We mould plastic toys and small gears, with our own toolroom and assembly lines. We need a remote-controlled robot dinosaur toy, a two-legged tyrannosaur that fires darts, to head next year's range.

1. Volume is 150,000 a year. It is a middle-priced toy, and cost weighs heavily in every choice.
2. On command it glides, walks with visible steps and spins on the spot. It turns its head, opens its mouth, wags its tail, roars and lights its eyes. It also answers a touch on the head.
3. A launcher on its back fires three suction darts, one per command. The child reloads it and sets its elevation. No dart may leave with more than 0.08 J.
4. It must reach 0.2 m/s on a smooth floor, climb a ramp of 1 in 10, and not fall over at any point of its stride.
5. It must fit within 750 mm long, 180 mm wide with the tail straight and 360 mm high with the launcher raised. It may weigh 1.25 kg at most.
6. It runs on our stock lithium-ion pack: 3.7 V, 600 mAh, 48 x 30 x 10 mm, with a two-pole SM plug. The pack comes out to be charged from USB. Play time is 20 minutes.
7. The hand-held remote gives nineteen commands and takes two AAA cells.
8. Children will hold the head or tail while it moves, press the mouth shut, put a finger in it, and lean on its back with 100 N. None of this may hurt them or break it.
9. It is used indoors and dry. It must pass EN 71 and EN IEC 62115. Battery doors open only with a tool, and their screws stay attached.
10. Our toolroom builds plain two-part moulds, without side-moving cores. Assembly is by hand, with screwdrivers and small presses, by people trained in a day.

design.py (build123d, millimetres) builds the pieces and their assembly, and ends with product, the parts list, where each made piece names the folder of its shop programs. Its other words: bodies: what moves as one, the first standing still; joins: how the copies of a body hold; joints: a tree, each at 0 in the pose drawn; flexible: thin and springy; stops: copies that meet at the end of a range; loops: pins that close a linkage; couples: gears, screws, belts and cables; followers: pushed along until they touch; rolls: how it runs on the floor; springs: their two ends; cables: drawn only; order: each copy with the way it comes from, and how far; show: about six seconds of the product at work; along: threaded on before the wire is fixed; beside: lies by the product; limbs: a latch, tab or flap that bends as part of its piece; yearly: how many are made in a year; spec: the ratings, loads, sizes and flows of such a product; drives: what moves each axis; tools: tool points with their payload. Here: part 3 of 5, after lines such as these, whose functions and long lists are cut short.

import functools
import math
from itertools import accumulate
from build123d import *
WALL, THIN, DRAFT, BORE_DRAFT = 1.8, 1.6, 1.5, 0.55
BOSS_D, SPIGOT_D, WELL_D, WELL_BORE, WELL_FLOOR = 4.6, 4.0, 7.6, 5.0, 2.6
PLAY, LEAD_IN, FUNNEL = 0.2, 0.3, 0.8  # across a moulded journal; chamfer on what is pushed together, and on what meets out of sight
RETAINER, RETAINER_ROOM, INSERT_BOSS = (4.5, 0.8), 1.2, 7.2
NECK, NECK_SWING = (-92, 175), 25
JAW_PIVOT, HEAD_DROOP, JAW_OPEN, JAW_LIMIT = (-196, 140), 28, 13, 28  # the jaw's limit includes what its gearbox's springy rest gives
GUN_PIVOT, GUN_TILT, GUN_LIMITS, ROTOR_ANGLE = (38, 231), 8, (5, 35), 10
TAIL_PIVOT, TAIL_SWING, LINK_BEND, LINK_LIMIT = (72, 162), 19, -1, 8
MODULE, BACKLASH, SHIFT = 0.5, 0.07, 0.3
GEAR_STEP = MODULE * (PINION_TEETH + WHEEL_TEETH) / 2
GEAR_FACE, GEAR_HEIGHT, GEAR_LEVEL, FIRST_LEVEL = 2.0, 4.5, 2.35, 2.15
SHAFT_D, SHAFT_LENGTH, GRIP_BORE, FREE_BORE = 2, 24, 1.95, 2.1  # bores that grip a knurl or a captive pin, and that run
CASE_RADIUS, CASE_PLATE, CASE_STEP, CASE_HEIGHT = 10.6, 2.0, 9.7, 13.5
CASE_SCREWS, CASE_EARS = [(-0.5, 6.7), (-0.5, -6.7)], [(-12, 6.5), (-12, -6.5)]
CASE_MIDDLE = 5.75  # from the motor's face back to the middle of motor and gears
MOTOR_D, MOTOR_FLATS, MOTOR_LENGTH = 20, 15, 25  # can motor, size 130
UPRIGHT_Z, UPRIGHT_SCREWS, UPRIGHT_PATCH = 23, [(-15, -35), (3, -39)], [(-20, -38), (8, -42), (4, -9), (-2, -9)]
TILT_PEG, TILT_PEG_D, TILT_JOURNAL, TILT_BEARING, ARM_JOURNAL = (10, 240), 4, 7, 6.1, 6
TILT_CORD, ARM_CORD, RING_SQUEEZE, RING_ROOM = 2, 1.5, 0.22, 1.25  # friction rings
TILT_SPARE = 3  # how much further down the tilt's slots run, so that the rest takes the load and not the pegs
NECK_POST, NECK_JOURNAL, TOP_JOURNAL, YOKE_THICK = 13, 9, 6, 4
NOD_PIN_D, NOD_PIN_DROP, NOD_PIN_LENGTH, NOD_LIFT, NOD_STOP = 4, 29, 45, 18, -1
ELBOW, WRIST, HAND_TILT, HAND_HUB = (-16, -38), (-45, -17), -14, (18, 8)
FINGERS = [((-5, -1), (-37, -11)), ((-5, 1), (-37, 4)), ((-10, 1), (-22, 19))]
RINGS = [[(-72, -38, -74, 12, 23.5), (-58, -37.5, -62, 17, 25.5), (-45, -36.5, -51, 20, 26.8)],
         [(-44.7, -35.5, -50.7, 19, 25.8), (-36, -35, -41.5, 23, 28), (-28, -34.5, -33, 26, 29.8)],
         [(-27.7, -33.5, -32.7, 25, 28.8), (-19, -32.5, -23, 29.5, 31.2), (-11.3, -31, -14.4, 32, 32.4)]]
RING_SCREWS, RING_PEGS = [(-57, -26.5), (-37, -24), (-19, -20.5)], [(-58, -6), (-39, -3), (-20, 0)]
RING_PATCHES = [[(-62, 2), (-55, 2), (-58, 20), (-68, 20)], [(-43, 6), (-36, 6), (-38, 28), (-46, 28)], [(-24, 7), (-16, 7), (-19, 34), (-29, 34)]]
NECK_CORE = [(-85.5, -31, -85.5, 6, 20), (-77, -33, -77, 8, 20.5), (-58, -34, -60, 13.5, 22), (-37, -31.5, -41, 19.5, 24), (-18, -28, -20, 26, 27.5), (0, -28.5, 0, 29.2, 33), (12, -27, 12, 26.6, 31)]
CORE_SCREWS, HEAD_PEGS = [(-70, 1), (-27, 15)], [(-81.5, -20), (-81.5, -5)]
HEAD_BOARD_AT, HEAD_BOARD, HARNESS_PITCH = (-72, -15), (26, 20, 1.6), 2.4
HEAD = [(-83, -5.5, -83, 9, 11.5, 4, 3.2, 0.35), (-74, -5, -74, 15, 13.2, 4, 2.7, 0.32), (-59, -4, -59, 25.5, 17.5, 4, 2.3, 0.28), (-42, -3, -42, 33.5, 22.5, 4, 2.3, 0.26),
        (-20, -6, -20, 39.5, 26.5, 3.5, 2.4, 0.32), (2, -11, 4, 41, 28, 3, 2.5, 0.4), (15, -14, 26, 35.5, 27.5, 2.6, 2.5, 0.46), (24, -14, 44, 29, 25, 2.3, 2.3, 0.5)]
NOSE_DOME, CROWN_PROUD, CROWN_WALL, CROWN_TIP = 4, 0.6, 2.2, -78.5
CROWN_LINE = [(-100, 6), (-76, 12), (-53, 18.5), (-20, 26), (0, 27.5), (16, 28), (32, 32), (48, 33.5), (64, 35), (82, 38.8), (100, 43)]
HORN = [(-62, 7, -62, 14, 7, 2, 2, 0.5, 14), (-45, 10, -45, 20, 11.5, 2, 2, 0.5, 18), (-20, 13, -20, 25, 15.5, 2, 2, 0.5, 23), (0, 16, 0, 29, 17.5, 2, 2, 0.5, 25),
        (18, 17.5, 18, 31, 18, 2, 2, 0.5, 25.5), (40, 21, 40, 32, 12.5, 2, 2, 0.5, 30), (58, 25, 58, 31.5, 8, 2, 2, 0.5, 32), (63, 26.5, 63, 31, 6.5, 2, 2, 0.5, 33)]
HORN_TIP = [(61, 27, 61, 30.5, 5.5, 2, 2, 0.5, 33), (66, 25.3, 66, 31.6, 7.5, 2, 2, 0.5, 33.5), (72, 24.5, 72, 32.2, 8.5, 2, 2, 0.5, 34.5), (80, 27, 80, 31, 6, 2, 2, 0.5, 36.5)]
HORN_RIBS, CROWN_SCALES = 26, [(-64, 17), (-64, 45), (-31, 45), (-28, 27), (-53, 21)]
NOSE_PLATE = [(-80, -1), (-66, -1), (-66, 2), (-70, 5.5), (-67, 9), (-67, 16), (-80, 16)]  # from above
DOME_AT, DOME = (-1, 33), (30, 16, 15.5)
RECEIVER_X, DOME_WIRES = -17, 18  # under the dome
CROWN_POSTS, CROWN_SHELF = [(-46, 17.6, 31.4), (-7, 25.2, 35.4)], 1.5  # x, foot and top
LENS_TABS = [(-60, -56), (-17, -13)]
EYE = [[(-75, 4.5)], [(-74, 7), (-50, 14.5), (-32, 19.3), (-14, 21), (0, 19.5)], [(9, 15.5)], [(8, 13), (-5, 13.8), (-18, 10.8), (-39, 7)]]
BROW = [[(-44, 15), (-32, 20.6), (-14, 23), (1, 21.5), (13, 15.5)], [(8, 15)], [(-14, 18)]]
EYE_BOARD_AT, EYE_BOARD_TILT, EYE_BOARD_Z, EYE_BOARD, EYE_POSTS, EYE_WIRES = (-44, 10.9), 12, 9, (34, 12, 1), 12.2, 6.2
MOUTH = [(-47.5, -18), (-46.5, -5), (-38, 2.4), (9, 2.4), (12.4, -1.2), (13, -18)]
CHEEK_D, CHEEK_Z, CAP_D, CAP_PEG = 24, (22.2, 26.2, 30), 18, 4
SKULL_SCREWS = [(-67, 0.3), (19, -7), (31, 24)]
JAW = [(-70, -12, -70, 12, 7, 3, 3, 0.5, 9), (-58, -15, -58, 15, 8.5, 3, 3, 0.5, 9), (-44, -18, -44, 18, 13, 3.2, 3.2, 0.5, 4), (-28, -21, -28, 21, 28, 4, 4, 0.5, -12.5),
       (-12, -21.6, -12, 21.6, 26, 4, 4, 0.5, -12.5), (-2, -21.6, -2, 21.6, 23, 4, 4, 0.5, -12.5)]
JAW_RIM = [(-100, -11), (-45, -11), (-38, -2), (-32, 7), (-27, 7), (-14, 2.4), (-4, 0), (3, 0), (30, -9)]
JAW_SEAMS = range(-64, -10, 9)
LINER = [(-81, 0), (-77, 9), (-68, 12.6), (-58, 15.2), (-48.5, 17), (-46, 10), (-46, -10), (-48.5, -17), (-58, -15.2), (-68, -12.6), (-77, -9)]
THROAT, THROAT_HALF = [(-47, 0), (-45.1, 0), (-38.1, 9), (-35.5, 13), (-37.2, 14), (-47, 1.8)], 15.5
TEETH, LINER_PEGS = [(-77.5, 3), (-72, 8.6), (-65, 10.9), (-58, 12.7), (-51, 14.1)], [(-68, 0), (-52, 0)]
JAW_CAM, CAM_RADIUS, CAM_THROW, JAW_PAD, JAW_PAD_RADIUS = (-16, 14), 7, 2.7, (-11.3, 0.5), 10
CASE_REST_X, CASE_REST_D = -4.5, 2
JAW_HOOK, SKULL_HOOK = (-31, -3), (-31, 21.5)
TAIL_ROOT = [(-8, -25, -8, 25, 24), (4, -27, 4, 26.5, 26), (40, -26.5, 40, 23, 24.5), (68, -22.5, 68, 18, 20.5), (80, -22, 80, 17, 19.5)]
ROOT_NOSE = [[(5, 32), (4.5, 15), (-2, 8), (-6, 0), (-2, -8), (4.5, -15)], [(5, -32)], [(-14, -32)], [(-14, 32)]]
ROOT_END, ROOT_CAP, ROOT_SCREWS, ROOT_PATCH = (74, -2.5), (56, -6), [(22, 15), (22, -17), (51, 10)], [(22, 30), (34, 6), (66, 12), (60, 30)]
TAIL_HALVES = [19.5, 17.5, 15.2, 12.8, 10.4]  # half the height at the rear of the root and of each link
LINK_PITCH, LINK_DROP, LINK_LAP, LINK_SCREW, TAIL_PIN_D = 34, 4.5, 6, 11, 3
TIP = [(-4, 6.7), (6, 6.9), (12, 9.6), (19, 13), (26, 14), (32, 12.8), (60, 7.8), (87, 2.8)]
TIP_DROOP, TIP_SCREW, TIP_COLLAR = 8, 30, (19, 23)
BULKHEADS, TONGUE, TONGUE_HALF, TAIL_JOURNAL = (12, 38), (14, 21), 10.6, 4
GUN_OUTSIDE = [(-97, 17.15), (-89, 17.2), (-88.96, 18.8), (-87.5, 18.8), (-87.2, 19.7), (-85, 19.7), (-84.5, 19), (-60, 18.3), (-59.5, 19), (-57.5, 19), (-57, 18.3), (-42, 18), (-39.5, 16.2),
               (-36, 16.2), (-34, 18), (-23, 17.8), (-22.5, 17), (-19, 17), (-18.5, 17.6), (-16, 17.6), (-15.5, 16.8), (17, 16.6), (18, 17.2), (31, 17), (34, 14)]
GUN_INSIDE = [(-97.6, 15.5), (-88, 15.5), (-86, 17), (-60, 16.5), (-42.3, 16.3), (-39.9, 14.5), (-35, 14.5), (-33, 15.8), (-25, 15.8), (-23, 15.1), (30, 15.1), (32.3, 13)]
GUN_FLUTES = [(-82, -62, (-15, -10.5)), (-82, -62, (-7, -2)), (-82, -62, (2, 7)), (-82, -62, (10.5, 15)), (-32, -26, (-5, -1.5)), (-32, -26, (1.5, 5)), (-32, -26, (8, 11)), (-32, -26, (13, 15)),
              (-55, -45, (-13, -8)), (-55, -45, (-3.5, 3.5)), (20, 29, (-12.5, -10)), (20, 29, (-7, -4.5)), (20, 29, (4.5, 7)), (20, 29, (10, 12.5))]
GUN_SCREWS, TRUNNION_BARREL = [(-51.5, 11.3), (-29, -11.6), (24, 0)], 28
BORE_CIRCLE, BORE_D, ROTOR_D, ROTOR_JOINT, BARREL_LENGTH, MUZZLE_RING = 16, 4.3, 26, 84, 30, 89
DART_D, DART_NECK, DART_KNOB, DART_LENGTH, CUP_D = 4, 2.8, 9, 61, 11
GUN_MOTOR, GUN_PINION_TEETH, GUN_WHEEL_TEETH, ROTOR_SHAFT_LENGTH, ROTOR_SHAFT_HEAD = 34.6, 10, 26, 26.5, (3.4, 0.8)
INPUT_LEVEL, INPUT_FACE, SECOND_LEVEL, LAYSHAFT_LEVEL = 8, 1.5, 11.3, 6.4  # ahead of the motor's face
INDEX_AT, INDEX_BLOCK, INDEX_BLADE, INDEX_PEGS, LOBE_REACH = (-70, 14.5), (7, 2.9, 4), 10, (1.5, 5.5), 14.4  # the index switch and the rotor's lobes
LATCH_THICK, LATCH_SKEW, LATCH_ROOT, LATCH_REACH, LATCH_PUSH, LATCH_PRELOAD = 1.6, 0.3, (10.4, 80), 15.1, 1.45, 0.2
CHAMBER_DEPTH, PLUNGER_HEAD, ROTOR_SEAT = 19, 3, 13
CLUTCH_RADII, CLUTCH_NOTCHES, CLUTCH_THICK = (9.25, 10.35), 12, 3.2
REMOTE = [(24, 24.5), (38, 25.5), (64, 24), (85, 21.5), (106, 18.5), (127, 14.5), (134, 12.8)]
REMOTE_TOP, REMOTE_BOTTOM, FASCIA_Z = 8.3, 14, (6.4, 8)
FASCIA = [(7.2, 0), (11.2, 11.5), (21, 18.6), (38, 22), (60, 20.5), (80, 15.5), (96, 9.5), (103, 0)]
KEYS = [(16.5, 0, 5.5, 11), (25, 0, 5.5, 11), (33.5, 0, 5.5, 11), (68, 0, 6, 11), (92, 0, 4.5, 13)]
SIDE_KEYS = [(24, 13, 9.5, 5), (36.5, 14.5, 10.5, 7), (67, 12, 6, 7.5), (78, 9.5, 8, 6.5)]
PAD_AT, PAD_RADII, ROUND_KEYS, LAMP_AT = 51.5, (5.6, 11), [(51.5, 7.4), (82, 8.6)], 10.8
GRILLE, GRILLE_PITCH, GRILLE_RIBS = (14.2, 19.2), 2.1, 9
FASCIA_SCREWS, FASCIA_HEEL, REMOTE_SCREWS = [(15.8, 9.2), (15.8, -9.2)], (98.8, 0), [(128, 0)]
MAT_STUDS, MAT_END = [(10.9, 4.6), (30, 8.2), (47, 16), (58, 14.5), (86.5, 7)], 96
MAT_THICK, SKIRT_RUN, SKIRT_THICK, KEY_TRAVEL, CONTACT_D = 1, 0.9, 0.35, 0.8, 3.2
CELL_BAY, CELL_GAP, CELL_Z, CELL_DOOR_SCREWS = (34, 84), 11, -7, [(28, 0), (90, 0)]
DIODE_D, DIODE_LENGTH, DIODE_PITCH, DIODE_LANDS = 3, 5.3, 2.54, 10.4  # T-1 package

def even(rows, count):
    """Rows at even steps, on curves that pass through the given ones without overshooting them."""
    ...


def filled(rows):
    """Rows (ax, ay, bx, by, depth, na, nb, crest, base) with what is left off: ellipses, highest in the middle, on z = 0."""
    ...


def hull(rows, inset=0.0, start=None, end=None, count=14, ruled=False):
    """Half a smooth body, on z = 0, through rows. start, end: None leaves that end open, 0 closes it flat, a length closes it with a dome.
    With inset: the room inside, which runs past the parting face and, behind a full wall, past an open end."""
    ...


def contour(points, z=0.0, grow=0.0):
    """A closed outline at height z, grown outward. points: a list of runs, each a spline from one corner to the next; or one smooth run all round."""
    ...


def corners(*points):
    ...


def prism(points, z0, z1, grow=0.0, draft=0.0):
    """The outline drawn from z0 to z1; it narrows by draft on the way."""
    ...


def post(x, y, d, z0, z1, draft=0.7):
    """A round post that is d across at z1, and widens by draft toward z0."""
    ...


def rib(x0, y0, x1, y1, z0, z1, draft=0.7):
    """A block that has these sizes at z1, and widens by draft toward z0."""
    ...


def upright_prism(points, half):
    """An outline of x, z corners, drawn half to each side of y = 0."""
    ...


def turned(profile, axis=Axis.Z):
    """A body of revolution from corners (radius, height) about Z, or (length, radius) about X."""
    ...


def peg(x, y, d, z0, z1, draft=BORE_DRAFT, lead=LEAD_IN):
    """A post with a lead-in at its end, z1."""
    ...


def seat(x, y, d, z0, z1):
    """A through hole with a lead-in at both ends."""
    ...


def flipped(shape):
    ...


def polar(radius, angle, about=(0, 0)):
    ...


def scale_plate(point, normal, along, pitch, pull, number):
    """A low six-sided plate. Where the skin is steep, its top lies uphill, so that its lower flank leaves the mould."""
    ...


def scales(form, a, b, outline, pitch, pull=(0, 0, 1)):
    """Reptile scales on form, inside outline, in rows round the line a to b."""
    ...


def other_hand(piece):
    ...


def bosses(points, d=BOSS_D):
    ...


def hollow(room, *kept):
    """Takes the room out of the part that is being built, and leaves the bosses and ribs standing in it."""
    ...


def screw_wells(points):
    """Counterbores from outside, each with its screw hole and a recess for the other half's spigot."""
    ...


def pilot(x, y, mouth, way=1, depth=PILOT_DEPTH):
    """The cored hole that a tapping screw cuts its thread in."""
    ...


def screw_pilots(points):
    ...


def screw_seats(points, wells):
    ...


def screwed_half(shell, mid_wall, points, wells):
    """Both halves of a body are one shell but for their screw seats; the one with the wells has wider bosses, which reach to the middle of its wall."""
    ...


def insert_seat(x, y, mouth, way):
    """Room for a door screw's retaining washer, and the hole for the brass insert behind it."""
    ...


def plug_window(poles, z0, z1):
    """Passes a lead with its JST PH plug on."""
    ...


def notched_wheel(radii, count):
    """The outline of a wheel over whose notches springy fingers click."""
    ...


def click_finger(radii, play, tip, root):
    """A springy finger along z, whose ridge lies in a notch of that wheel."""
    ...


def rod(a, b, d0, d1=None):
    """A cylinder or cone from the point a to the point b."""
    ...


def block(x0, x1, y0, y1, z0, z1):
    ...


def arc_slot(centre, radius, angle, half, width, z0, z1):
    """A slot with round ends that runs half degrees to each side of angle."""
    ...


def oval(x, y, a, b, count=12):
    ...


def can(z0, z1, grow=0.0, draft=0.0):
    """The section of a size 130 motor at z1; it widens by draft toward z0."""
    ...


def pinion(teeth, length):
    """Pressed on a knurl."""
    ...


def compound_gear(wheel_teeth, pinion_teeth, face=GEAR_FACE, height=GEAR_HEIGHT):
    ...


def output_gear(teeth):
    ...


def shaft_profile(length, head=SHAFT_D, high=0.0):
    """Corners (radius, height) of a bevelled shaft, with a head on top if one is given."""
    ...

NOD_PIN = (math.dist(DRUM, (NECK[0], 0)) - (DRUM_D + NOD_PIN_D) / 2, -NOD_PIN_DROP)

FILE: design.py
def make_hand():
    """Three soft claws on a hub with a square key."""
    radius, half = HAND_HUB[0] / 2, HAND_HUB[1] / 2
    with BuildPart() as part:
        Cylinder(radius, 2 * half)
        fillet(part.edges().filter_by(GeomType.CIRCLE), half - 1)
        add(block(-1.5, 1.5, -1.5, 1.5, -6.5, 6.5))
        for root, tip in FINGERS:
            a, b = Vector(0, *root), Vector(0, *tip)
            stations = [(a + (b - a) * along, r) for along, r in ((0, 2.4), (0.16, 3.9), (0.35, 4.6), (0.65, 3.8), (0.92, 2.6), (0.98, 2), (1.01, 0.8))]
            add(Solid.make_loft([Wire.make_circle(r, Plane(p, x_dir=(1, 0, 0), z_dir=b - a)) for p, r in stations]))
    return part.part


# ================================================================ neck, about its pivot
@functools.cache
def ring_form(number, inset):
    return hull([(*r, 2.5, 2.3) for r in RINGS[number]], inset, count=4)


@functools.cache
def core_height(x, y):
    return round(max(point.Z for point, _ in core_form(0).find_intersection_points(Axis((x, y, 0), (0, 0, 1)))), 1)


def core_shoulder(at):
    """How high the shoulder of a peg stands, to clear the neck core all round."""
    return max(core_height(*polar(BOSS_D / 2, 45 * k, at)) for k in range(8)) + 0.15


@functools.cache
def ring_shell(number):
    """Located by a peg in the neck core, and screwed to its other half round it."""
    rows = RINGS[number]
    with BuildPart() as part:
        add(ring_form(number, 0))
        hollow(ring_form(number, THIN), *bosses([RING_SCREWS[number]]), post(*RING_PEGS[number], 4.4, 60, core_height(*RING_PEGS[number]) + 1))
        add(peg(*RING_PEGS[number], 2.9, core_height(*RING_PEGS[number]) + 1.2, core_height(*RING_PEGS[number]) - 2, 0))
        add(scales(ring_form(number, 0), (rows[0][2] + 5, -6), (rows[-1][0] - 4, -6), RING_PATCHES[number], 4.5))
    return part.part


def ring_half(number, left):
    return screwed_half(ring_shell(number), ring_form(number, THIN / 2), [RING_SCREWS[number]], left)


def make_front_ring_left():
    return ring_half(0, True)


def make_front_ring_right():
    return other_hand(ring_half(0, False))


def make_middle_ring_left():
    return ring_half(1, True)


def make_middle_ring_right():
    return other_hand(ring_half(1, False))


def make_rear_ring_left():
    return ring_half(2, True)


def make_rear_ring_right():
    return other_hand(ring_half(2, False))


@functools.cache
def core_form(inset):
    return hull([(*r, 2.3, 2.2) for r in NECK_CORE], inset, count=14)


def post_notch(grow=0.0):
    """Goes round the chassis' front post, and bears on it when the head is pushed down."""
    radius = NECK_POST / 2 + 0.66 + grow
    return rod((0, -34, 0), (0, -22, 0), 2 * radius) + block(0, 14, -34, -22, -radius, radius)


def ear_outline(grow=0.0):
    x, y = NOD_PIN
    return prism(corners((9, -22.5), (10, -19.5), (x + 1.2, y + 2.6), (x - 1.2, y - 2.6)), 0, 22, grow + 0.2, 0.6) + post(x, y, NOD_PIN_D + 3.2 + 2 * grow, 0, 22, 0.6)


def under_ear(lap):
    return ear_outline(lap) & ear_ramp(1)


def ear_ramp(lift=0.0):
    """What lies under the ear that carries the nod pin."""
    return Plane.XZ.offset(16).location * prism(corners((7, -1), (34, -1), (33, 19 + lift), (20, 19 + lift), (12, 11 + lift), (7, 11 + lift)), 0, 20)


def boss_ways(left, grow=0.0, z=-1):
    """Holes and notches for the screw bosses of the rings, whose wells lie on the left, and of the skull, whose wells lie on the right."""
    skull = [(*tuple((HEAD_ON_NECK * Pos(*at)).position)[:2], d) for at, d in zip(SKULL_SCREWS[1:], (11, BOSS_D if left else WELL_D))]
    return [post(x, y, d + 0.5 + 2 * grow + 0.02 * z, 40, z, 0.6) for x, y, d in skull + [(*at, WELL_D if left else BOSS_D) for at in RING_SCREWS]]


def core_half(left):
    """Nods on the yoke's trunnions, lifted by the pin that is shut in its ears, and carries rings and head; a groove holds the head board."""
    x, y = NOD_PIN
    (bx, by), (wide, high, thick) = HEAD_BOARD_AT, HEAD_BOARD
    groove = rib(bx - 1.3, by - high / 2 - 1.4, bx + thick + 1.3, by + high / 2 + 1.4, 30, wide / 2 - 1.5) - rib(bx - 0.05, by - high / 2 - 0.1, bx + thick + 0.05, by + high / 2 + 0.1, 5, wide / 2 + 0.1)
    with BuildPart() as part:
        add(core_form(0))
        hollow(core_form(THIN), *bosses(CORE_SCREWS, BOSS_D if left else WELL_D), post(0, 0, YOKE_THICK + 3.2, 60, 10), groove)
        add([ear_outline() - ear_ramp(), post(x, y, NOD_PIN_D + 2.6, 21, NOD_PIN_LENGTH / 2 + 1.1)])
        add([post_notch(), post(0, 0, YOKE_THICK - 0.15, 9, 28, BORE_DRAFT), post(x, y, NOD_PIN_D + 0.04, 0, NOD_PIN_LENGTH / 2 + 0.1, 0)], mode=Mode.SUBTRACT)
        add([post(x, y, d, 5, 40, 0) for pegs, d in ((RING_PEGS, 3), (HEAD_PEGS, 3.3)) for x, y in pegs] + boss_ways(left), mode=Mode.SUBTRACT)
        screw_seats(CORE_SCREWS, not left)
    return part.part


def make_neck_core_left():
    return core_half(True)


def make_neck_core_right():
    return other_hand(core_half(False))


def make_head_board():
    """Stands across the neck's mouth; the leads of jaw, eyes and crown are plugged into it."""
    with BuildPart() as part:
        with BuildSketch():
            RectangleRounded(*HEAD_BOARD[:2], 0.8)
        extrude(amount=HEAD_BOARD[2])
    return part.part


# ================================================================ head, about the jaw's pivot
HEAD_ON_NECK = Pos(JAW_PIVOT[0] - NECK[0], JAW_PIVOT[1] - NECK[1]) * Rot(0, 0, HEAD_DROOP)
SKULL_PEGS = [tuple((HEAD_ON_NECK.inverse() * Pos(*peg)).position)[:2] for peg in HEAD_PEGS]
JAW_DRIVE = Pos(JAW_CAM[0] + 2 * GEAR_STEP, JAW_CAM[1], CASE_MIDDLE) * Rot(0, 0, 180)
JAW_EARS = [tuple((JAW_DRIVE * Pos(*ear)).position)[:2] for ear in CASE_EARS]
EYE_BOARD_PLACE = Pos(*EYE_BOARD_AT, EYE_BOARD_Z) * Rot(0, 0, EYE_BOARD_TILT)
FROM_ABOVE = Rot(-90, 0, 0)
FROM_BELOW = Rot(90, 0, 0)


@functools.cache
def head_form(inset):
    return hull(HEAD, inset, start=NOSE_DOME, count=16)


def above_crown_line(lift=0.0, z=-1):
    line = [(x, y + lift - 0.01 * z) for x, y in CROWN_LINE]
    return prism([line[:-1], line[-1:], [(line[-1][0], 90)], [(line[0][0], 90)]], z, 60, draft=-0.6)


def mouth(grow=0.0, z=-1):
    return prism(corners(*MOUTH), z, 40, grow + 0.01 * z, draft=-0.6)


def eye_outline(grow=0.0):
    return prism(EYE, 3, 40, grow - 0.15, draft=-0.6)

def skull_half(left):
    """Open at the top, the eye and the mouth; the jaw turns in its cheek discs."""
    kept = [*bosses(SKULL_SCREWS, BOSS_D if left else WELL_D), rib(CROWN_TIP - 3, 10.3, CROWN_TIP + 6, 20, 20, -2)]
    kept += [post(x, y, BOSS_D, 60, core_shoulder(at)) + peg(x, y, 3, 30, 14) for (x, y), at in zip(SKULL_PEGS, HEAD_PEGS)]
    kept += [rib(x - 4, foot + 0.25, x + 4, foot + CROWN_SHELF, 28, -2, 0.55) - rod((x, foot - 1, 0), (x, foot + 4, 0), BOSS_D + 0.2) for x, foot, _ in CROWN_POSTS]  # close round the crown's posts
    kept += [post(*SKULL_HOOK, 2.9, 30, -2 if left else 3.2, BORE_DRAFT)]  # the spring hangs on the left post, and the right one keeps it there
    if left:
        kept += [post(x, y, BOSS_D, 60, CASE_MIDDLE + CASE_PLATE) for x, y in JAW_EARS]
        kept += [peg(CASE_REST_X, JAW_CAM[1] + CASE_RADIUS + CASE_REST_D / 2 + 0.05, CASE_REST_D, 28, CASE_MIDDLE - 0.5)]  # the gearbox bears on the rear shelf, which gives if the mouth is pressed shut
    inside, middle, outside = CHEEK_Z
    with BuildPart() as part:
        add([head_form(0), head_form(-0.6) & prism(BROW, 5, 40, draft=1)])
        hollow(head_form(WALL), *kept)
        add([above_crown_line(), mouth(), eye_outline()], mode=Mode.SUBTRACT)
        add(turned([(0, inside), (CHEEK_D / 2, inside), (CHEEK_D / 2 + 0.05, middle), (CHEEK_D / 2 - 0.1, outside), (0, outside)]))
        add(post(0, 0, CAP_D + 0.3, outside + 1, inside + WALL, 1.5) - post(0, 0, 7.2, inside, outside - 1.2, 1.5), mode=Mode.SUBTRACT)
        add([post(0, 0, CAP_PEG, inside - 1, middle, 0.7), post(0, 0, CAP_PEG, middle, outside, 0)], mode=Mode.SUBTRACT)
        screw_seats(SKULL_SCREWS, not left)
        if left:
            add(post(*SKULL_HOOK, 2.7, 0, -3, 1.5))
            add([pilot(x, y, CASE_MIDDLE + CASE_PLATE) for x, y in JAW_EARS], mode=Mode.SUBTRACT)
    return part.part


def make_skull_left():
    return skull_half(True)


def make_skull_right():
    return other_hand(skull_half(False))


def horn(rows, inset=0.0, **ends):
    return flipped(FROM_ABOVE * hull(rows, inset, **ends))


def dome_seat(inset):
    return FROM_ABOVE * prism(oval(DOME_AT[0], 0, DOME[0], DOME[2], 16), DOME_AT[1] - inset, 60, inset + 0.3, draft=-2)


def crown_room(inset):
    """The left half of the hollow under the crown and its horns."""
    return (head_form(inset - CROWN_PROUD) + horn(HORN[2:6], inset, start=8, end=8, count=8)) - dome_seat(inset)


def make_crown():
    """The scaled top of the head with both ribbed horns, and the seat of the touch dome. The skull closes round its two posts, above the washers of their screws."""
    smooth, form = even(filled(HORN), HORN_RIBS + 1), head_form(-CROWN_PROUD)
    ribbed = [row for a, b in zip(smooth, smooth[1:]) for row in (a, [b[0] - 0.9, b[1] - 0.6, b[2] - 0.9, b[3] + 0.6, b[4] + 0.9, *b[5:]])] + smooth[-1:]
    plates = [s for s in scales(form, (-68, 4), (-20, 26), CROWN_SCALES, 4.4, pull=(0, 1, 0)) if s.center().Z < 12]
    with BuildPart() as half:
        add([form, head_form(-CROWN_PROUD - 0.5) & flipped(FROM_ABOVE * prism(corners(*NOSE_PLATE), 5, 40, draft=1))])
        add(plates)
        add([horn(ribbed, ruled=True), horn(HORN_TIP, end=2, count=6)])
        add(above_crown_line(), mode=Mode.INTERSECT)
        add(crown_room(CROWN_WALL), mode=Mode.SUBTRACT)
        add([dome_seat(0), block(-99, CROWN_TIP, 0, 30, -1, 30)], mode=Mode.SUBTRACT)
    with BuildPart() as part:
        add([half.part, flipped(half.part)])
        crest = [max(form.find_intersection_points(Axis((x, 0, 0.02), (0, 1, 0))), key=lambda hit: hit[0].Y) for x in range(-63, -33, 4)]
        add([plate for k, (point, normal) in enumerate(crest) for plate in scale_plate(point, normal, Vector(0, 0, 1), 3.8, Vector(0, 1, 0), k)])
        add([FROM_ABOVE * post(x, 0, BOSS_D, min(top, DOME_AT[1] - 1), foot) for x, foot, top in CROWN_POSTS] + [FROM_ABOVE * post(x, 0, BOSS_D, DOME_AT[1] - 1, top) for x, _, top in CROWN_POSTS[1:]])
        add([FROM_ABOVE * pilot(x, 0, foot, 1, 8.8) for x, foot, _ in CROWN_POSTS], mode=Mode.SUBTRACT)
        add(Pos(DOME_AT[0] + DOME_WIRES, 0) * FROM_ABOVE * Rot(0, 0, 90) * plug_window(4, 25, 40), mode=Mode.SUBTRACT)  # the lead of touch foil and receiver
    return part.part


def dome_form(inset):
    length, high, half = DOME
    return Solid.make_loft([contour(oval(0, 0, (length - inset) * size, (half - inset) * size, 16), (high - inset) * math.sqrt(1 - size * size) - inset * (size == 1) / 2) for size in (1, 0.97, 0.88, 0.74, 0.56, 0.36, 0.14)])


def make_touch_dome():
    """Black to the eye and clear to infrared."""
    with BuildPart() as part:
        add(dome_form(0))
        hollow(dome_form(THIN), block(-30, 30, -20, 20, DOME[1] - 3.4, 20))
    return part.part


def make_receiver():
    """Lies on its back, its lens upward."""
    with BuildPart() as part:
        add([block(-3.5, 3.45, -2.5, 2.5, 0, 2.8), Pos(-0.9, 0, 2.8) * Solid.make_sphere(2, angle1=0)])
    return part.part


def make_touch_foil():
    with BuildPart() as part:
        with BuildSketch():
            Ellipse(12, 5.6)
        extrude(amount=0.1)
    return part.part


def lens_tabs(grow=0.0):
    return eye_outline(1.3 + grow) & Compound([rib(x0 - grow, 0, x1 + grow, 30, 3, 40, 0.6) for x0, x1 in LENS_TABS])


@functools.cache
def make_left_eye_lens():
    """Goes into the eye from inside, until its four tabs meet the skull; it carries its board on two posts."""
    posts = [tuple((EYE_BOARD_PLACE * Pos(x, 0)).position)[:2] for x in (EYE_POSTS, -EYE_POSTS)]
    with BuildPart() as part:
        add(head_form(0))
        hollow(head_form(WALL), *(post(x, y, 3.2, 40, EYE_BOARD_Z + EYE_BOARD[2]) for x, y in posts), *(lens_tabs() - head_form(WALL + 1.05)).solids())
        add(eye_outline(1.6), mode=Mode.INTERSECT)
        add(block(-90, 20, -5, 30, 4, 35) - eye_outline(-0.06) - head_form(WALL + 0.05), mode=Mode.SUBTRACT)
        add([peg(x, y, 1.9, EYE_BOARD_Z + 2, EYE_BOARD_Z - 1, 0) for x, y in posts])
    return part.part


def make_right_eye_lens():
    return other_hand(make_left_eye_lens())


def make_eye_board():
    with BuildPart() as part:
        with BuildSketch():
            RectangleRounded(*EYE_BOARD[:2], 2)
            with Locations((EYE_POSTS, 0), (-EYE_POSTS, 0)):
                Circle(1, mode=Mode.SUBTRACT)
        extrude(amount=EYE_BOARD[2])
    return part.part


def make_cap():
    """Covers the jaw's pivots, and sits on both sides of the tail's root."""
    with BuildPart() as part:
        with BuildSketch(Plane.XZ):
            with BuildLine():
                Polyline((0.5, 3.8), (0, 3.8), (0, 0), (CAP_D / 2, 0), (CAP_D / 2 - 0.1, 1.6), (CAP_D / 2 - 0.8, 2.2), (CAP_D / 2 - 2, 2.2))
                TangentArc((0.5, 3.8), (CAP_D / 2 - 2, 2.2), tangent=(1, 0))
            make_face()
        revolve()
        add(peg(0, 0, CAP_PEG - 0.05, 0, -2.7, 0))
        add(post(0, 0, 1.5, -3, 1), mode=Mode.SUBTRACT)
    return part.part


@functools.cache
def jaw_form(inset):
    return FROM_BELOW * hull(JAW, inset, start=10, end=9, count=14)


def above_jaw_rim(lift=0.0):
    return prism(corners(*((x, y + lift) for x, y in JAW_RIM), (JAW_RIM[-1][0], 40), (JAW_RIM[0][0], 40)), -60, 60)


def hook_window(lap=0.0):
    """The way of the steel that forms the spring's hook, through the floor of the jaw."""
    x, y = JAW_HOOK
    return FROM_ABOVE * (rib(x - 3.6 - lap, -1.4 - lap, x + 1.5 + lap, 1.4 + lap, -21, y + lap, 0.6) + rib(x - 1.6 - lap, -1.3 - lap, x + 1.4 + lap, 1.3 + lap, y - 1, y + 1 + lap, 0.6))


def make_jaw():
    """The cam presses its blade down, and only the spring pulls it shut."""
    x, y = JAW_HOOK
    outline = corners((x - 3.3, -20), (-4, -20), (-4, 8), (-15, 8), (-27, y + 3), (x - 3, y + 3))
    blade = (prism(outline, -2, 2) + post(*JAW_PAD, 2 * JAW_PAD_RADIUS, -2, 2, 0)) & FROM_ABOVE * rib(-40, -0.9, -5, 0.9, -21, 11, 0.6)  # the cam presses on its round top
    with BuildPart() as part:
        add(jaw_form(0))
        add(Compound([FROM_BELOW * rib(x - 0.6, -30, x + 0.6, 30, 30, -15) for x in JAW_SEAMS]) - jaw_form(0.35), mode=Mode.SUBTRACT)
        hollow(jaw_form(THIN), blade, *(FROM_ABOVE * post(x, z, 5.4, -20, JAW_RIM[0][1] - 0.2) for x, z in LINER_PEGS))
        add([above_jaw_rim() - blade, hook_window()], mode=Mode.SUBTRACT)
        add([peg(0, 0, CAP_PEG - 0.25, side * 19.6, side * (CHEEK_Z[0] + 3.4), 0) for side in (1, -1)])
        add([rod((x, -14.15, z), (x, 0, z), 2.6) for x, z in LINER_PEGS], mode=Mode.SUBTRACT)
    return part.part


def under_throat():
    return Plane.XZ.offset(-20).location * prism(corners((THROAT[1][0], -1), (THROAT[3][0] + 0.3, -1), *THROAT[3:0:-1]), 0, 40)


def make_jaw_liner():
    """Lip, tongue and teeth; drawn from above, its underside on z = 0."""
    with BuildPart() as part:
        add(prism(LINER, 0, 4, draft=8))
        add(prism(LINER, 2, 5, -4.6, draft=-20), mode=Mode.SUBTRACT)
        add([rod((x, side * y, 3), (x, side * y, 5.7), 3.2, 1.2) for x, y in TEETH for side in (1, -1)])
        add([rod((-72, 0, 1.6), (-50, 0, 1.6), 1.6), *(rod((x, 0, 1.6), (x + 4, side * 6, 1.6), 1.4) for x in (-69, -63, -57) for side in (1, -1))])
        add([peg(x, y, 2.55, 0, -3, 0) for x, y in LINER_PEGS])
        add(Plane.XZ.offset(-20).location * prism(corners(*THROAT), 0, 40) & rib(-50, -THROAT_HALF, -30, THROAT_HALF, -1, 15))
    return part.part


def make_jaw_cam():
    with BuildPart() as part:
        add([post(CAM_THROW, 0, 2 * CAM_RADIUS, 0, 3, 0), post(0, 0, 4.8, 0, CASE_MIDDLE + 1.3)])
        add(seat(0, 0, GRIP_BORE, 0, CASE_MIDDLE + 1.3), mode=Mode.SUBTRACT)
    return part.part


def coil(outer, wire, length):
    with BuildPart() as part:
        Cylinder(outer / 2, length, align=(Align.CENTER, Align.CENTER, Align.MIN))
        Hole(outer / 2 - wire)
    return part.part


JAW_SPRING_FOOT = (Rot(0, 0, JAW_OPEN) * Pos(JAW_HOOK[0], JAW_HOOK[1] + 3.4)).position
JAW_SPRING_HEAD = Vector(SKULL_HOOK[0], SKULL_HOOK[1] - 1.8)
JAW_SPRING = dict(outer=5.5, wire=0.4, length=round((JAW_SPRING_HEAD - JAW_SPRING_FOOT).length, 1))


def make_jaw_spring():
    return coil(**JAW_SPRING)


# ================================================================ tail
FINGER_HALF, FINGER_REACH, STOP_AHEAD = 2, 15.5, 13
STOP_HEIGHT = FINGER_HALF / math.cos(math.radians(LINK_LIMIT)) + (STOP_AHEAD + 1.5) * math.tan(math.radians(LINK_LIMIT))
LINK_END = (LINK_PITCH, -LINK_DROP)


def tail_socket(centre, half):
    """At the rear of a tail half: pads above and below, the post that stops the next link's finger, and the bore for its pins."""
    x, y = centre
    pads = [rib(x - 4, y + side * (half - 3.2), x + LINK_LAP + 2, y + side * (half + 3), 30, -2) for side in (1, -1)]
    return [*pads, post(x - STOP_AHEAD, y, 3, 40, STOP_HEIGHT)], rod((x, y - half + 1, 0), (x, y + half - 1, 0), TAIL_PIN_D + PLAY)


def tail_nose(half):
    """The pins and the finger that reach into the part ahead, which is half high at its rear."""
    pins = [rod((0, side * (half - 4.6), 0), (0, side * (half - 1.2), 0), TAIL_PIN_D) & block(-5, 5, -30, 30, 0, 5) for side in (1, -1)]
    gusset = upright_prism([(3 - STOP_AHEAD, 1), (-3, 1), (-3, min(half - 5.5, 8)), (3 - STOP_AHEAD, FINGER_HALF)], 2) & rib(-STOP_AHEAD, -0.7, 0, 0.7, 0, 9)
    return [*pins, block(-FINGER_REACH, -3, -3.5, 3.5, 0, FINGER_HALF), gusset]


def nose_rib():
    """Leads the finger's load from the nose into the shell."""
    return rib(-5, -0.55, LINK_SCREW - 1, 0.55, 20, -2, BORE_DRAFT)


@functools.cache
def root_form(inset):
    return hull([(*r, 2.2, 2.2) for r in TAIL_ROOT], inset, count=10)


def cap_pad(inset):
    return post(*ROOT_CAP, CAP_D + 3 - 2 * inset, 11, 24 - inset, 10)


def root_nose(grow=0.0, z=-1):
    """Leaves room for the swing inside the trunk."""
    return prism(ROOT_NOSE, z, 30, grow + 0.01 * z, draft=-0.6)


@functools.cache
def root_shell():
    """Plugs on the connector's tongue, whose barbs catch behind its second bulkhead."""
    kept, bore = tail_socket(ROOT_END, TAIL_HALVES[0])
    walls = [rib(x + 0.3, -40, x + 1.7, 40, 30, -2, BORE_DRAFT) for x in BULKHEADS]
    slot = [block(5, 45, -1.6, 1.6, -1, TONGUE_HALF + 0.1), block(5, 45, -TONGUE[1] / 2 - 0.1, TONGUE[1] / 2 + 0.1, -1, 1.3)]
    with BuildPart() as part:
        add([root_form(0), cap_pad(0)])
        hollow(root_form(THIN) + cap_pad(THIN), post(*ROOT_CAP, 7, 30, 21.1), *kept, *walls, *bosses(ROOT_SCREWS))
        add([root_nose(), bore, *slot, post(*ROOT_CAP, CAP_PEG, 16, 30, 0)], mode=Mode.SUBTRACT)
        add(scales(root_form(0), (22, -2), (66, -2), ROOT_PATCH, 5))
    return part.part


def root_half(left):
    return screwed_half(root_shell(), root_form(THIN / 2), ROOT_SCREWS, not left)


def make_tail_root_left():
    return root_half(True)


def make_tail_root_right():
    return other_hand(root_half(False))


@functools.cache
def link_form(number, inset):
    nose, half = TAIL_HALVES[number - 1] - 3.5, TAIL_HALVES[number]
    stations = [(-4, 0, nose - 0.2), (LINK_LAP, 0, nose), (15, -1.4, half + 0.2), (LINK_PITCH - 5, -LINK_DROP + 0.3, half + 0.3), (LINK_PITCH + LINK_LAP, -LINK_DROP, half)]
    return hull([(x, y - r, x, y + r, r, 2.2, 2.2) for x, y, r in stations], inset, start=0, count=10)


@functools.cache
def link_shell(number):
    """Its nose turns in the part ahead, and its rear takes the next one."""
    half = TAIL_HALVES[number]
    kept, bore = tail_socket(LINK_END, half)
    patch = [(10, 30), (15, half * 0.25), (LINK_PITCH + 1, half * 0.5 - LINK_DROP), (LINK_PITCH - 2, 30)]
    with BuildPart() as part:
        add(link_form(number, 0))
        if number < 3:
            add(Pos(26, -6, half - 8.6) * Solid.make_sphere(10, angle1=30))
        hollow(link_form(number, THIN), *kept, nose_rib(), *bosses([(LINK_SCREW, -1)]))
        add(tail_nose(TAIL_HALVES[number - 1]))
        add(bore, mode=Mode.SUBTRACT)
        add(scales(link_form(number, 0), (13, -2), (LINK_PITCH, -4), patch, 4.5))
    return part.part


def link_half(number, left):
    return screwed_half(link_shell(number), link_form(number, THIN / 2), [(LINK_SCREW, -1)], not left)


def make_first_link_left():
    return link_half(1, True)


def make_first_link_right():
    return other_hand(link_half(1, False))


def make_second_link_left():
    return link_half(2, True)


def make_second_link_right():
    return other_hand(link_half(2, False))


def make_third_link_left():
    return link_half(3, True)


def make_third_link_right():
    return other_hand(link_half(3, False))


def make_fourth_link_left():
    return link_half(4, True)


def make_fourth_link_right():
    return other_hand(link_half(4, False))


def tip_middle(x):
    return -max(x - LINK_LAP, 0) * math.tan(math.radians(TIP_DROOP))


@functools.cache
def tip_form(inset):
    rows = [(x, tip_middle(x) - r, x, tip_middle(x) + r, r) for x, r in TIP]
    return hull(rows, inset, start=0, end=3, count=22) if inset < 1 else hull(rows[:-1], inset, start=0, end=9, count=18)


def tip_half(left):
    """A ridged spear point behind a collar."""
    (x0, r0), (x1, r1), screw = TIP[-3], TIP[-1], [(TIP_SCREW, tip_middle(TIP_SCREW))]
    ridges = [rod(*((x, tip_middle(x) + r * math.sin(math.radians(a)), r * math.cos(math.radians(a))) for x, r in ((x0 - 1, r0 - 1.3), (x1 - 6, r1 + 0.2))), 4.4, 2.8) for a in (-34, 0, 34)]
    with BuildPart() as part:
        add(tip_form(0))
        add([*ridges, tip_form(-0.9) & rib(TIP_COLLAR[0], -30, TIP_COLLAR[1], 30, 0, 20, 1)])
        hollow(tip_form(THIN), nose_rib(), *bosses(screw, BOSS_D if left else WELL_D))
        add(tail_nose(TAIL_HALVES[-1]))
        screw_seats(screw, not left)
    return part.part


def make_tail_tip_left():
    return tip_half(True)


def make_tail_tip_right():
    return other_hand(tip_half(False))


# ================================================================ launcher, about its pivot; the muzzle points to -x
GUN_STEP = MODULE * (GUN_PINION_TEETH + GUN_WHEEL_TEETH) / 2
GUN_WIRES, TRUNNION_END = (9, 323), UPRIGHT_Z + TILT_BEARING + 0.15
ROTOR_REAR = -CHAMBER_DEPTH - 1.1
LATCH_PEGS = [polar(LATCH_ROOT[0], LATCH_ROOT[1] + 120 * k) for k in range(3)]
BORES = [polar(BORE_CIRCLE / 2, 120 * k) for k in range(3)]
DART_SPRING = dict(outer=6, wire=0.5, length=CHAMBER_DEPTH - DART_KNOB - PLUNGER_HEAD + 0.1)


def barrel(profile, less=0.0):
    return turned([(profile[0][0] - 0.4, 0), *((x, r - less) for x, r in profile), (profile[-1][0] + 0.4, 0)], Axis.X)


def gun_room(grow=0.0):
    """The hollow in a half of the housing, grown into its wall."""
    rows = [(x + grow * (x > 31), r + grow) for x, r in GUN_INSIDE]
    return barrel(rows) + post(0, 0, TRUNNION_BARREL - 2 * (THIN - grow), -1, UPRIGHT_Z - 0.3 - THIN + grow, 1)


def gun_half(left):
    """Cradles motor, gears and rotor; its trunnion turns in the upright."""
    face, top = -GUN_MOTOR, UPRIGHT_Z - 0.3
    front, rear, (ix, iy) = face - SECOND_LEVEL - 4 * GEAR_LEVEL - 2.9, face - SECOND_LEVEL + 0.2, INDEX_AT  # the rotor shaft's bearings lie before and behind the gears
    walls = [rib(x, -20, x + 1.5, 20, 25, -2, BORE_DRAFT) for x in (front - 1.5, face - 1.7, face + 13, face + MOTOR_LENGTH + 0.3)] + [rib(rear, 3.6 - GUN_STEP, rear + 1.3, 20, 25, -2, BORE_DRAFT)]
    if not left:
        walls = [wall - block(-70, 0, 12.4, 21, -3, 2.4) for wall in walls]  # the way for the index switch's wires
    walls += [rib(x0, -17, x1, -GUN_STEP + 2.6, 20, -2, BORE_DRAFT) for x0, x1 in ((front - 2.1, front + 0.5), (face - INPUT_LEVEL + 0.25, face - LAYSHAFT_LEVEL + 1.1))]
    walls += [rib(ix, iy - 0.4, ix + INDEX_BLOCK[0], 20, 20, INDEX_BLOCK[2] / 2 + 0.05, BORE_DRAFT)]
    ramp = [polar(LATCH_REACH - LATCH_PUSH + lift, 90 - angle) for angle, lift in ((3, 0), (12, 0.8), (22, 1.75), (24, 4))]
    cam = Plane.YZ.offset(-ROTOR_JOINT - 2.6).location * prism(corners(*((-y, z) for y, z in ramp[::-1]), *ramp, (0, 19)), 0, 3.4)  # trips each latch
    flutes = Compound([rib(x0, y0, x1, y1, 25, 4) for x0, x1, (y0, y1) in GUN_FLUTES]) - barrel(GUN_OUTSIDE, 0.6)
    seats = [Pos(face, 0) * Rot(0, -90, 0) * Rot(0, 0, 90) * can(-MOTOR_LENGTH - 0.1, 0, 0.08), rod((face - 3, 0, 0), (face + 1, 0, 0), 6.2), rod((face + 20, 0, 0), (face + 30, 0, 0), 10.3),
             rib(face + 24, -2, face + 28, 2, 0, 9.5), rod((front - 3, 0, 0), (rear + 3, 0, 0), SHAFT_D + 0.06),
             rod((face - LAYSHAFT_LEVEL - 18.05, -GUN_STEP, 0), (face - LAYSHAFT_LEVEL + 0.05, -GUN_STEP, 0), SHAFT_D + 0.06)]
    lowest = GUN_LIMITS[0] - TILT_SPARE
    middle, half = TILT_PEG[1] + (lowest + GUN_LIMITS[1]) / 2, (GUN_LIMITS[1] - lowest) / 2
    with BuildPart() as part:
        add([barrel(GUN_OUTSIDE), post(0, 0, TRUNNION_BARREL, 0, top, 1), peg(0, 0, TILT_JOURNAL - 0.1, top, TRUNNION_END)])
        add([flutes, block(-120, 50, -30, 30, -30, 0)], mode=Mode.SUBTRACT)
        hollow(gun_room(), *walls, post(0, 0, BOSS_D, 30, TRUNNION_END - 10), *bosses(GUN_SCREWS, WELL_D if left else BOSS_D), *([] if left else [cam]))
        add([*seats, pilot(0, 0, TRUNNION_END, -1, 8.8), Rot(0, 0, GUN_WIRES[1] + 90) * Pos(0, -GUN_WIRES[0]) * plug_window(3, 19, 30),
             arc_slot((0, 0), TILT_PEG[0], middle, half - math.degrees(0.1 / TILT_PEG[0]), TILT_PEG_D + PLAY, 19, 30)], mode=Mode.SUBTRACT)
        screw_seats(GUN_SCREWS, left)
        if not left:
            add([peg(ix + x, iy + 0.5, 1.5, 3, -1.8, 0) for x in INDEX_PEGS])
    return part.part


def make_launcher_left():
    return gun_half(True)


def make_launcher_right():
    return other_hand(gun_half(False))


def make_index_switch():
    """A leaf switch: its block, the fixed blade and the solder tags. The moving blade leaves the block at the origin; the rivets that meet after 0.5 mm are left off."""
    long, high, wide = INDEX_BLOCK
    with BuildPart() as part:
        add([block(0, long, -1.1, high - 1.1, -wide / 2, wide / 2), block(-INDEX_BLADE - 1, 1, high - 1.3, high - 1.1, -1.5, 1.5), *(block(long - 1, long + 2, y, y + 0.2, -1, 1) for y in (-0.1, 1.2))])
        add([post(x, 0.5, 1.56, -3, 3, 0) for x in INDEX_PEGS], mode=Mode.SUBTRACT)
    return part.part


def make_index_switch_blade():
    with BuildPart() as part:
        add([block(-INDEX_BLADE - 1, -0.02, -0.1, 0.1, -1.5, 1.5), rod((-INDEX_BLADE - 1, 0, 0), (1 - INDEX_BLADE, 0, 0), 2.6) & block(-20, 0, -2, 0, -2, 2)])
    return part.part


def o_ring(bore, cord):
    with BuildPart() as part:
        Torus((bore + cord) / 2, cord / 2)
    return part.part


def make_friction_ring():
    return o_ring(TILT_JOURNAL, TILT_CORD)


def make_shoulder_ring():
    return o_ring(ARM_JOURNAL, ARM_CORD)


def muzzle_room():
    return turned([(0, 0), (17.3, 0), (17.2, 8), (16.9, 14.5), (16, 17), (12.95, 21.6), (12.9, 24), (0, 24)])


def make_muzzle_ring():
    """Holds the halves' front ends together, and is the rotor's front bearing."""
    with BuildPart() as part:
        add(turned([(0, 0), (19.7, 0), (19.6, 2), (19, 2.6), (18.6, 16), (17.6, 18.5), (15, 22.5), (14.2, 24), (0, 24)]))
        hollow(muzzle_room())
        with PolarLocations(0, 10):
            add(rib(18.3, -1.2, 21, 1.2, 25, 5), mode=Mode.SUBTRACT)
    return part.part


def make_rotor_barrels():
    """Guides the three darts, and keeps the latches in."""
    tubes = [post(x, y, 7.4, BARREL_LENGTH, -1, BORE_DRAFT) for x, y in BORES] + [post(x, y, 4.4, BARREL_LENGTH, -1, BORE_DRAFT) for x, y in LATCH_PEGS]
    webs = [prism(corners(*(polar(r, angle + 120 * k) for r, angle in ((8, LATCH_ROOT[1]), (12.4, LATCH_ROOT[1]), (12.4, 120), (8, 120)))), -1, BARREL_LENGTH, draft=-0.7) for k in range(3)]
    with BuildPart() as part:
        add([post(0, 0, ROTOR_D - 0.6, 0, BARREL_LENGTH, BORE_DRAFT), *(post(x, y, 7.2, BARREL_LENGTH - 1, BARREL_LENGTH + 1.5, 5) for x, y in BORES)])
        hollow(post(0, 0, ROTOR_D - 3.6, -0.5, BARREL_LENGTH - WALL, BORE_DRAFT), *tubes, *webs)
        add([*(post(x, y, BORE_D, 40, -1, BORE_DRAFT) for x, y in BORES), *(post(x, y, 2.2, -1, 5, BORE_DRAFT) for x, y in LATCH_PEGS), post(0, 0, 2.4, 20, 40, 0)], mode=Mode.SUBTRACT)
    return part.part


def latch_key(z0, z1, grow=0.0, draft=0.0):
    return Rot(0, 0, LATCH_ROOT[1]) * rib(LATCH_ROOT[0] - 1.4 - grow, -1.2 - grow, LATCH_ROOT[0] + 1.4 + grow, 1.2 + grow, z0, z1, draft)


def make_rotor_chambers():
    """Holds a spring and a plunger behind each dart. It is loose on its shaft, and is driven through three springy fingers that lie in the clutch wheel's notches.
    A lobe on each chamber closes the index switch after each shot."""
    finger = Rot(0, 0, 60) * click_finger(CLUTCH_RADII, 0.25, ROTOR_REAR - CLUTCH_THICK, -1)
    lobe = post(LOBE_REACH - 6, 0, 12, -THIN, -6) & rib(10, -7, 16, 7, -THIN, -6)
    with BuildPart() as part:
        add([post(0, 0, ROTOR_D, -THIN, 0, 0), post(0, 0, 6, -1, ROTOR_REAR), *(post(x, y, 9, -1, ROTOR_REAR, BORE_DRAFT) for x, y in BORES)])
        with PolarLocations(0, 3):
            add([latch_key(0, LATCH_THICK + 0.2, -0.03, 1), peg(*LATCH_PEGS[0], 2.15, 0, 5.5), rib(0, -2.3, BORE_CIRCLE / 2, 2.3, -1, ROTOR_REAR), finger, lobe])
        add([post(x, y, 6.5, 1, -CHAMBER_DEPTH, BORE_DRAFT) for x, y in BORES], mode=Mode.SUBTRACT)
        add([post(0, 0, FREE_BORE, ROTOR_REAR - 1, 0, 0), post(0, 0, ROTOR_SHAFT_HEAD[0] + 0.4, 1, -ROTOR_SEAT)], mode=Mode.SUBTRACT)
    return part.part


def make_clutch_wheel():
    """The rotor's fingers click over its notches at about 0.09 N m, before a gear tooth is overloaded."""
    outline = notched_wheel(CLUTCH_RADII, CLUTCH_NOTCHES)
    with BuildPart() as part:
        extrude(outline, amount=-CLUTCH_THICK)
        add(post(0, 0, 4.6, 0, -CLUTCH_THICK - 0.6, 0))
        add(seat(0, 0, GRIP_BORE, -CLUTCH_THICK - 0.6, 0), mode=Mode.SUBTRACT)
    return part.part


def make_latch():
    """Pressed on its key. The curved leaf presses its eye into the dart's neck until the cam pushes the button in. The eye is a slot, so that it may go too far."""
    eye, spare, button = DART_D + 0.6, 0.7, LATCH_REACH - 1.4
    centre = (BORE_CIRCLE / 2 + math.sqrt(((eye - DART_NECK) / 2 + LATCH_PRELOAD) ** 2 - LATCH_SKEW ** 2) + spare / 2, LATCH_SKEW)
    with BuildPart() as part:
        with BuildSketch():
            with Locations(centre):
                SlotCenterToCenter(spare, eye + 2.2)
            SlotCenterPoint((button - 1, 0), (button, 0), 2.8)
        extrude(amount=LATCH_THICK)
        add([arc_slot((0, 0), 11.4, 44, 29, 1.1, 0, LATCH_THICK), latch_key(0, LATCH_THICK, 1)])
        with BuildSketch():
            with Locations(centre):
                SlotCenterToCenter(spare, eye)
        extrude(amount=LATCH_THICK, mode=Mode.SUBTRACT)
        chamfer(part.faces().sort_by(Axis.Z)[-1].inner_wires().edges(), LEAD_IN)  # leads the dart's tip in
        add([latch_key(-1, 3, -0.05), latch_key(-0.1, LEAD_IN + 0.1, -0.15, 45)], mode=Mode.SUBTRACT)
    return part.part


def make_plunger():
    with BuildPart() as part:
        add([post(0, 0, 6.2, -PLUNGER_HEAD, 0, 0), post(0, 0, 4.6, 0, -PLUNGER_HEAD - 2.5, 0)])
        add(post(0, 0, 2.4, -8, -1.6), mode=Mode.SUBTRACT)
    return part.part


def make_dart_spring():
    return coil(**DART_SPRING)


def make_dart_shaft():
    """Of polypropylene, which bends and doesn't snap. The latch drops into its neck, and the cup is moulded round its collar."""
    r, neck, end = DART_D / 2, DART_NECK / 2, DART_LENGTH - 5
    with BuildPart() as part:
        add(turned([(0, 0), (1, 0), (r, 2.5), (r, DART_KNOB), (neck + 0.1, DART_KNOB), (neck, DART_KNOB + 0.1), (neck, DART_KNOB + 3), (r, DART_KNOB + 6), (r, end - 1.5), (r + 0.5, end - 1.5), (r + 0.5, end), (0, end)]))
    return part.part


def make_dart_cup():
    r, top = CUP_D / 2, DART_LENGTH
    with BuildPart() as part:
        add(turned([(0, top - 11), (3.4, top - 11), (3.5, top - 3.7), (r, top - 0.6), (r, top), (r - 0.6, top), (2.4, top - 2.6), (0, top - 3.2)]))
        add(make_dart_shaft(), mode=Mode.SUBTRACT)
    return part.part


def make_launcher_pinion():
    return pinion(GUN_PINION_TEETH, 4)


def make_launcher_input_gear():
    """Its long pinion reaches past the rotor shaft's rear bearing."""
    return compound_gear(GUN_WHEEL_TEETH, GUN_PINION_TEETH, INPUT_FACE, SECOND_LEVEL + GEAR_LEVEL - 0.15 - INPUT_LEVEL)


def make_launcher_gear():
    return compound_gear(GUN_WHEEL_TEETH, GUN_PINION_TEETH)


def make_launcher_output_gear():
    return output_gear(GUN_WHEEL_TEETH)


def make_rotor_shaft():
    """Knurled where the gear and the clutch wheel are pressed on, and plain where two gears run free on it; its head keeps the rotor on."""
    with BuildPart() as part:
        add(turned(shaft_profile(ROTOR_SHAFT_LENGTH, *ROTOR_SHAFT_HEAD)))
    return part.part


# ================================================================ remote
FASCIA_LINE = FASCIA + [(x, -y) for x, y in FASCIA[-2:0:-1]]
KEY_RECTANGLES = KEYS + [(x, side * y, long, wide) for x, y, long, wide in SIDE_KEYS for side in (1, -1)]
KEY_CENTRES = [k[:2] for k in KEY_RECTANGLES] + [(x, 0) for x, _ in ROUND_KEYS] + [polar(sum(PAD_RADII) / 2, 90 * k, (PAD_AT, 0)) for k in range(4)]
REMOTE_WELLS = [*FASCIA_SCREWS, FASCIA_HEEL, *REMOTE_SCREWS]
CELL_WIRES, REMOTE_BOARD_Z, BAY_WIDTH, DOOR_CUP = CELL_BAY[0] + 2.4, 1.6, 2 * CELL_GAP + 0.6, REMOTE_BOTTOM - THIN - 2.2

@functools.cache
def remote_form(inset, top):
    form = hull([(x, -half, x, half, REMOTE_TOP if top else REMOTE_BOTTOM, 4.5, 4.5) for x, half in REMOTE], inset, start=REMOTE[0][0], end=16, count=20)
    if top:
        return form - prism(FASCIA_LINE, FASCIA_Z[0] - inset, 12, inset * 0.6 + 0.1)
    (x0, _), (x1, _), half = *CELL_DOOR_SCREWS, BAY_WIDTH / 2
    recess = rib(x0 - 4.5 - inset, -half - 1.2 - inset, x1 + 4.5 + inset, half + 1.2 + inset, 20, REMOTE_BOTTOM - THIN - inset)
    cups = [post(x, y, WELL_D + 0.4 + 2 * inset, 20, DOOR_CUP - inset) for x, y in CELL_DOOR_SCREWS]
    return form.cut(recess, *cups, rib(CELL_BAY[0] - inset, -half - inset, CELL_BAY[1] + inset, half + inset, 20, THIN + 0.1 - inset))


@functools.cache
def keys(grow=0.0, lamp=True):
    with BuildSketch() as sketch:
        with Locations((PAD_AT, 0)):
            Circle(PAD_RADII[1] + grow)
            Circle(PAD_RADII[0] - grow, mode=Mode.SUBTRACT)
            for angle in (45, -45):
                Rectangle(30, 2.4 - 2 * grow, angle, mode=Mode.SUBTRACT)
        for x, y, long, wide in KEY_RECTANGLES:
            with Locations((x, y)):
                RectangleRounded(long + 2 * grow, wide + 2 * grow, 1.2 + grow)
        for x, d in ROUND_KEYS + lamp * [(LAMP_AT, 2.4)]:
            with Locations((x, 0)):
                Circle(d / 2 + grow)
    return sketch.sketch


def beam_hole(grow=0.0):
    return rod((-1, 0, 0), (3, 0, 0), DIODE_D + 0.1 + 2 * grow)


def make_infrared_diode():
    """Its tip on x = 0."""
    r = DIODE_D / 2
    with BuildPart() as part:
        with BuildSketch():
            with BuildLine():
                Polyline((r, r), (DIODE_LENGTH - 1, r), (DIODE_LENGTH - 1, r + 0.4), (DIODE_LENGTH, r + 0.4), (DIODE_LENGTH, 0), (0, 0))
                RadiusArc((0, 0), (r, r), r)
            make_face()
        revolve(axis=Axis.X)
    return part.part


def make_remote_top():
    with BuildPart() as part:
        add(remote_form(0, True))
        hollow(remote_form(THIN, True), *bosses(REMOTE_SCREWS))
        add([prism(FASCIA_LINE, 2, 12, -1.3), beam_hole()], mode=Mode.SUBTRACT)
        screw_pilots(REMOTE_SCREWS)
    return part.part


def make_remote_bottom():
    """Drawn belly up."""
    with BuildPart() as part:
        add(remote_form(0, False))
        hollow(remote_form(THIN, False), *bosses(REMOTE_WELLS, WELL_D), *(post(x, y, INSERT_BOSS, 20, -2) for x, y in CELL_DOOR_SCREWS),
               *(rib(min(x, end), -2, max(x, end), 2, 20, 0.2) for (x, _), end in zip(CELL_DOOR_SCREWS, CELL_BAY)))
        add([*(rib(CELL_BAY[0], y - 0.6, CELL_BAY[1], y + 0.6, 0.5, -REMOTE_BOARD_Z) for y in (-11, 11)), *(post(x, y, 3.4, 0, -REMOTE_BOARD_Z, 0) for x, y in CELL_DOOR_SCREWS)])  # the board lies on these
        add([beam_hole(), *(hole for x, y in CELL_DOOR_SCREWS for hole in insert_seat(x, y, DOOR_CUP, -1)), *(post(CELL_WIRES, y, 2.4, -1, 3, 0) for y in (-CELL_GAP / 2, CELL_GAP / 2))], mode=Mode.SUBTRACT)
        screw_wells(REMOTE_WELLS)
    return part.part


def make_remote_fascia():
    """Frames the keys. It is screwed down at both ends, and its studs press keymat and board on the bottom's ribs."""
    holes, screws, mat = keys(0.25), [*FASCIA_SCREWS, FASCIA_HEEL], REMOTE_BOARD_Z + 1.6 + MAT_THICK
    with BuildPart() as part:
        add([prism(FASCIA_LINE, *FASCIA_Z), *(post(x, y, BOSS_D, FASCIA_Z[0] + 1, 0) for x, y in screws)])
        add([post(x, side * y, 2, FASCIA_Z[0] + 1, mat - 0.15) for x, y in MAT_STUDS for side in (1, -1)])
        add(Pos(PAD_AT, 0) * turned([(PAD_RADII[1] + 0.8, 7), (PAD_RADII[1] + 2, 7), (PAD_RADII[1] + 1.8, 8.6), (PAD_RADII[1] + 1, 8.6)]))
        with Locations((PAD_AT, 0, FASCIA_Z[1])), GridLocations(GRILLE_PITCH, sum(GRILLE), GRILLE_RIBS, 2):
            Box(1, GRILLE[1] - GRILLE[0], 0.6)
        extrude(holes, amount=12, mode=Mode.SUBTRACT)
        screw_pilots(screws)
    return part.part


def remote_sheet(z0, z1, margin):
    with BuildPart() as part:
        add(prism(FASCIA_LINE, z0, z1, -margin))
        add([block(MAT_END, 110, -20, 20, z0 - 1, z1 + 1), *(post(x, y, BOSS_D + 0.4, z0 - 1, z1 + 1, 0) for x, y in FASCIA_SCREWS)], mode=Mode.SUBTRACT)
    return part.part


def key_slopes(grow, z, rise):
    """Under each key, a body that is grow larger than it at z, and narrows at 45 degrees."""
    tops = keys(grow - rise, False).faces()
    return [Solid.make_loft([Pos(0, 0, z) * foot.outer_wire(), Pos(0, 0, z + rise) * tops.sort_by_distance(foot.center())[0].outer_wire()], True) for foot in keys(grow, False).faces()]
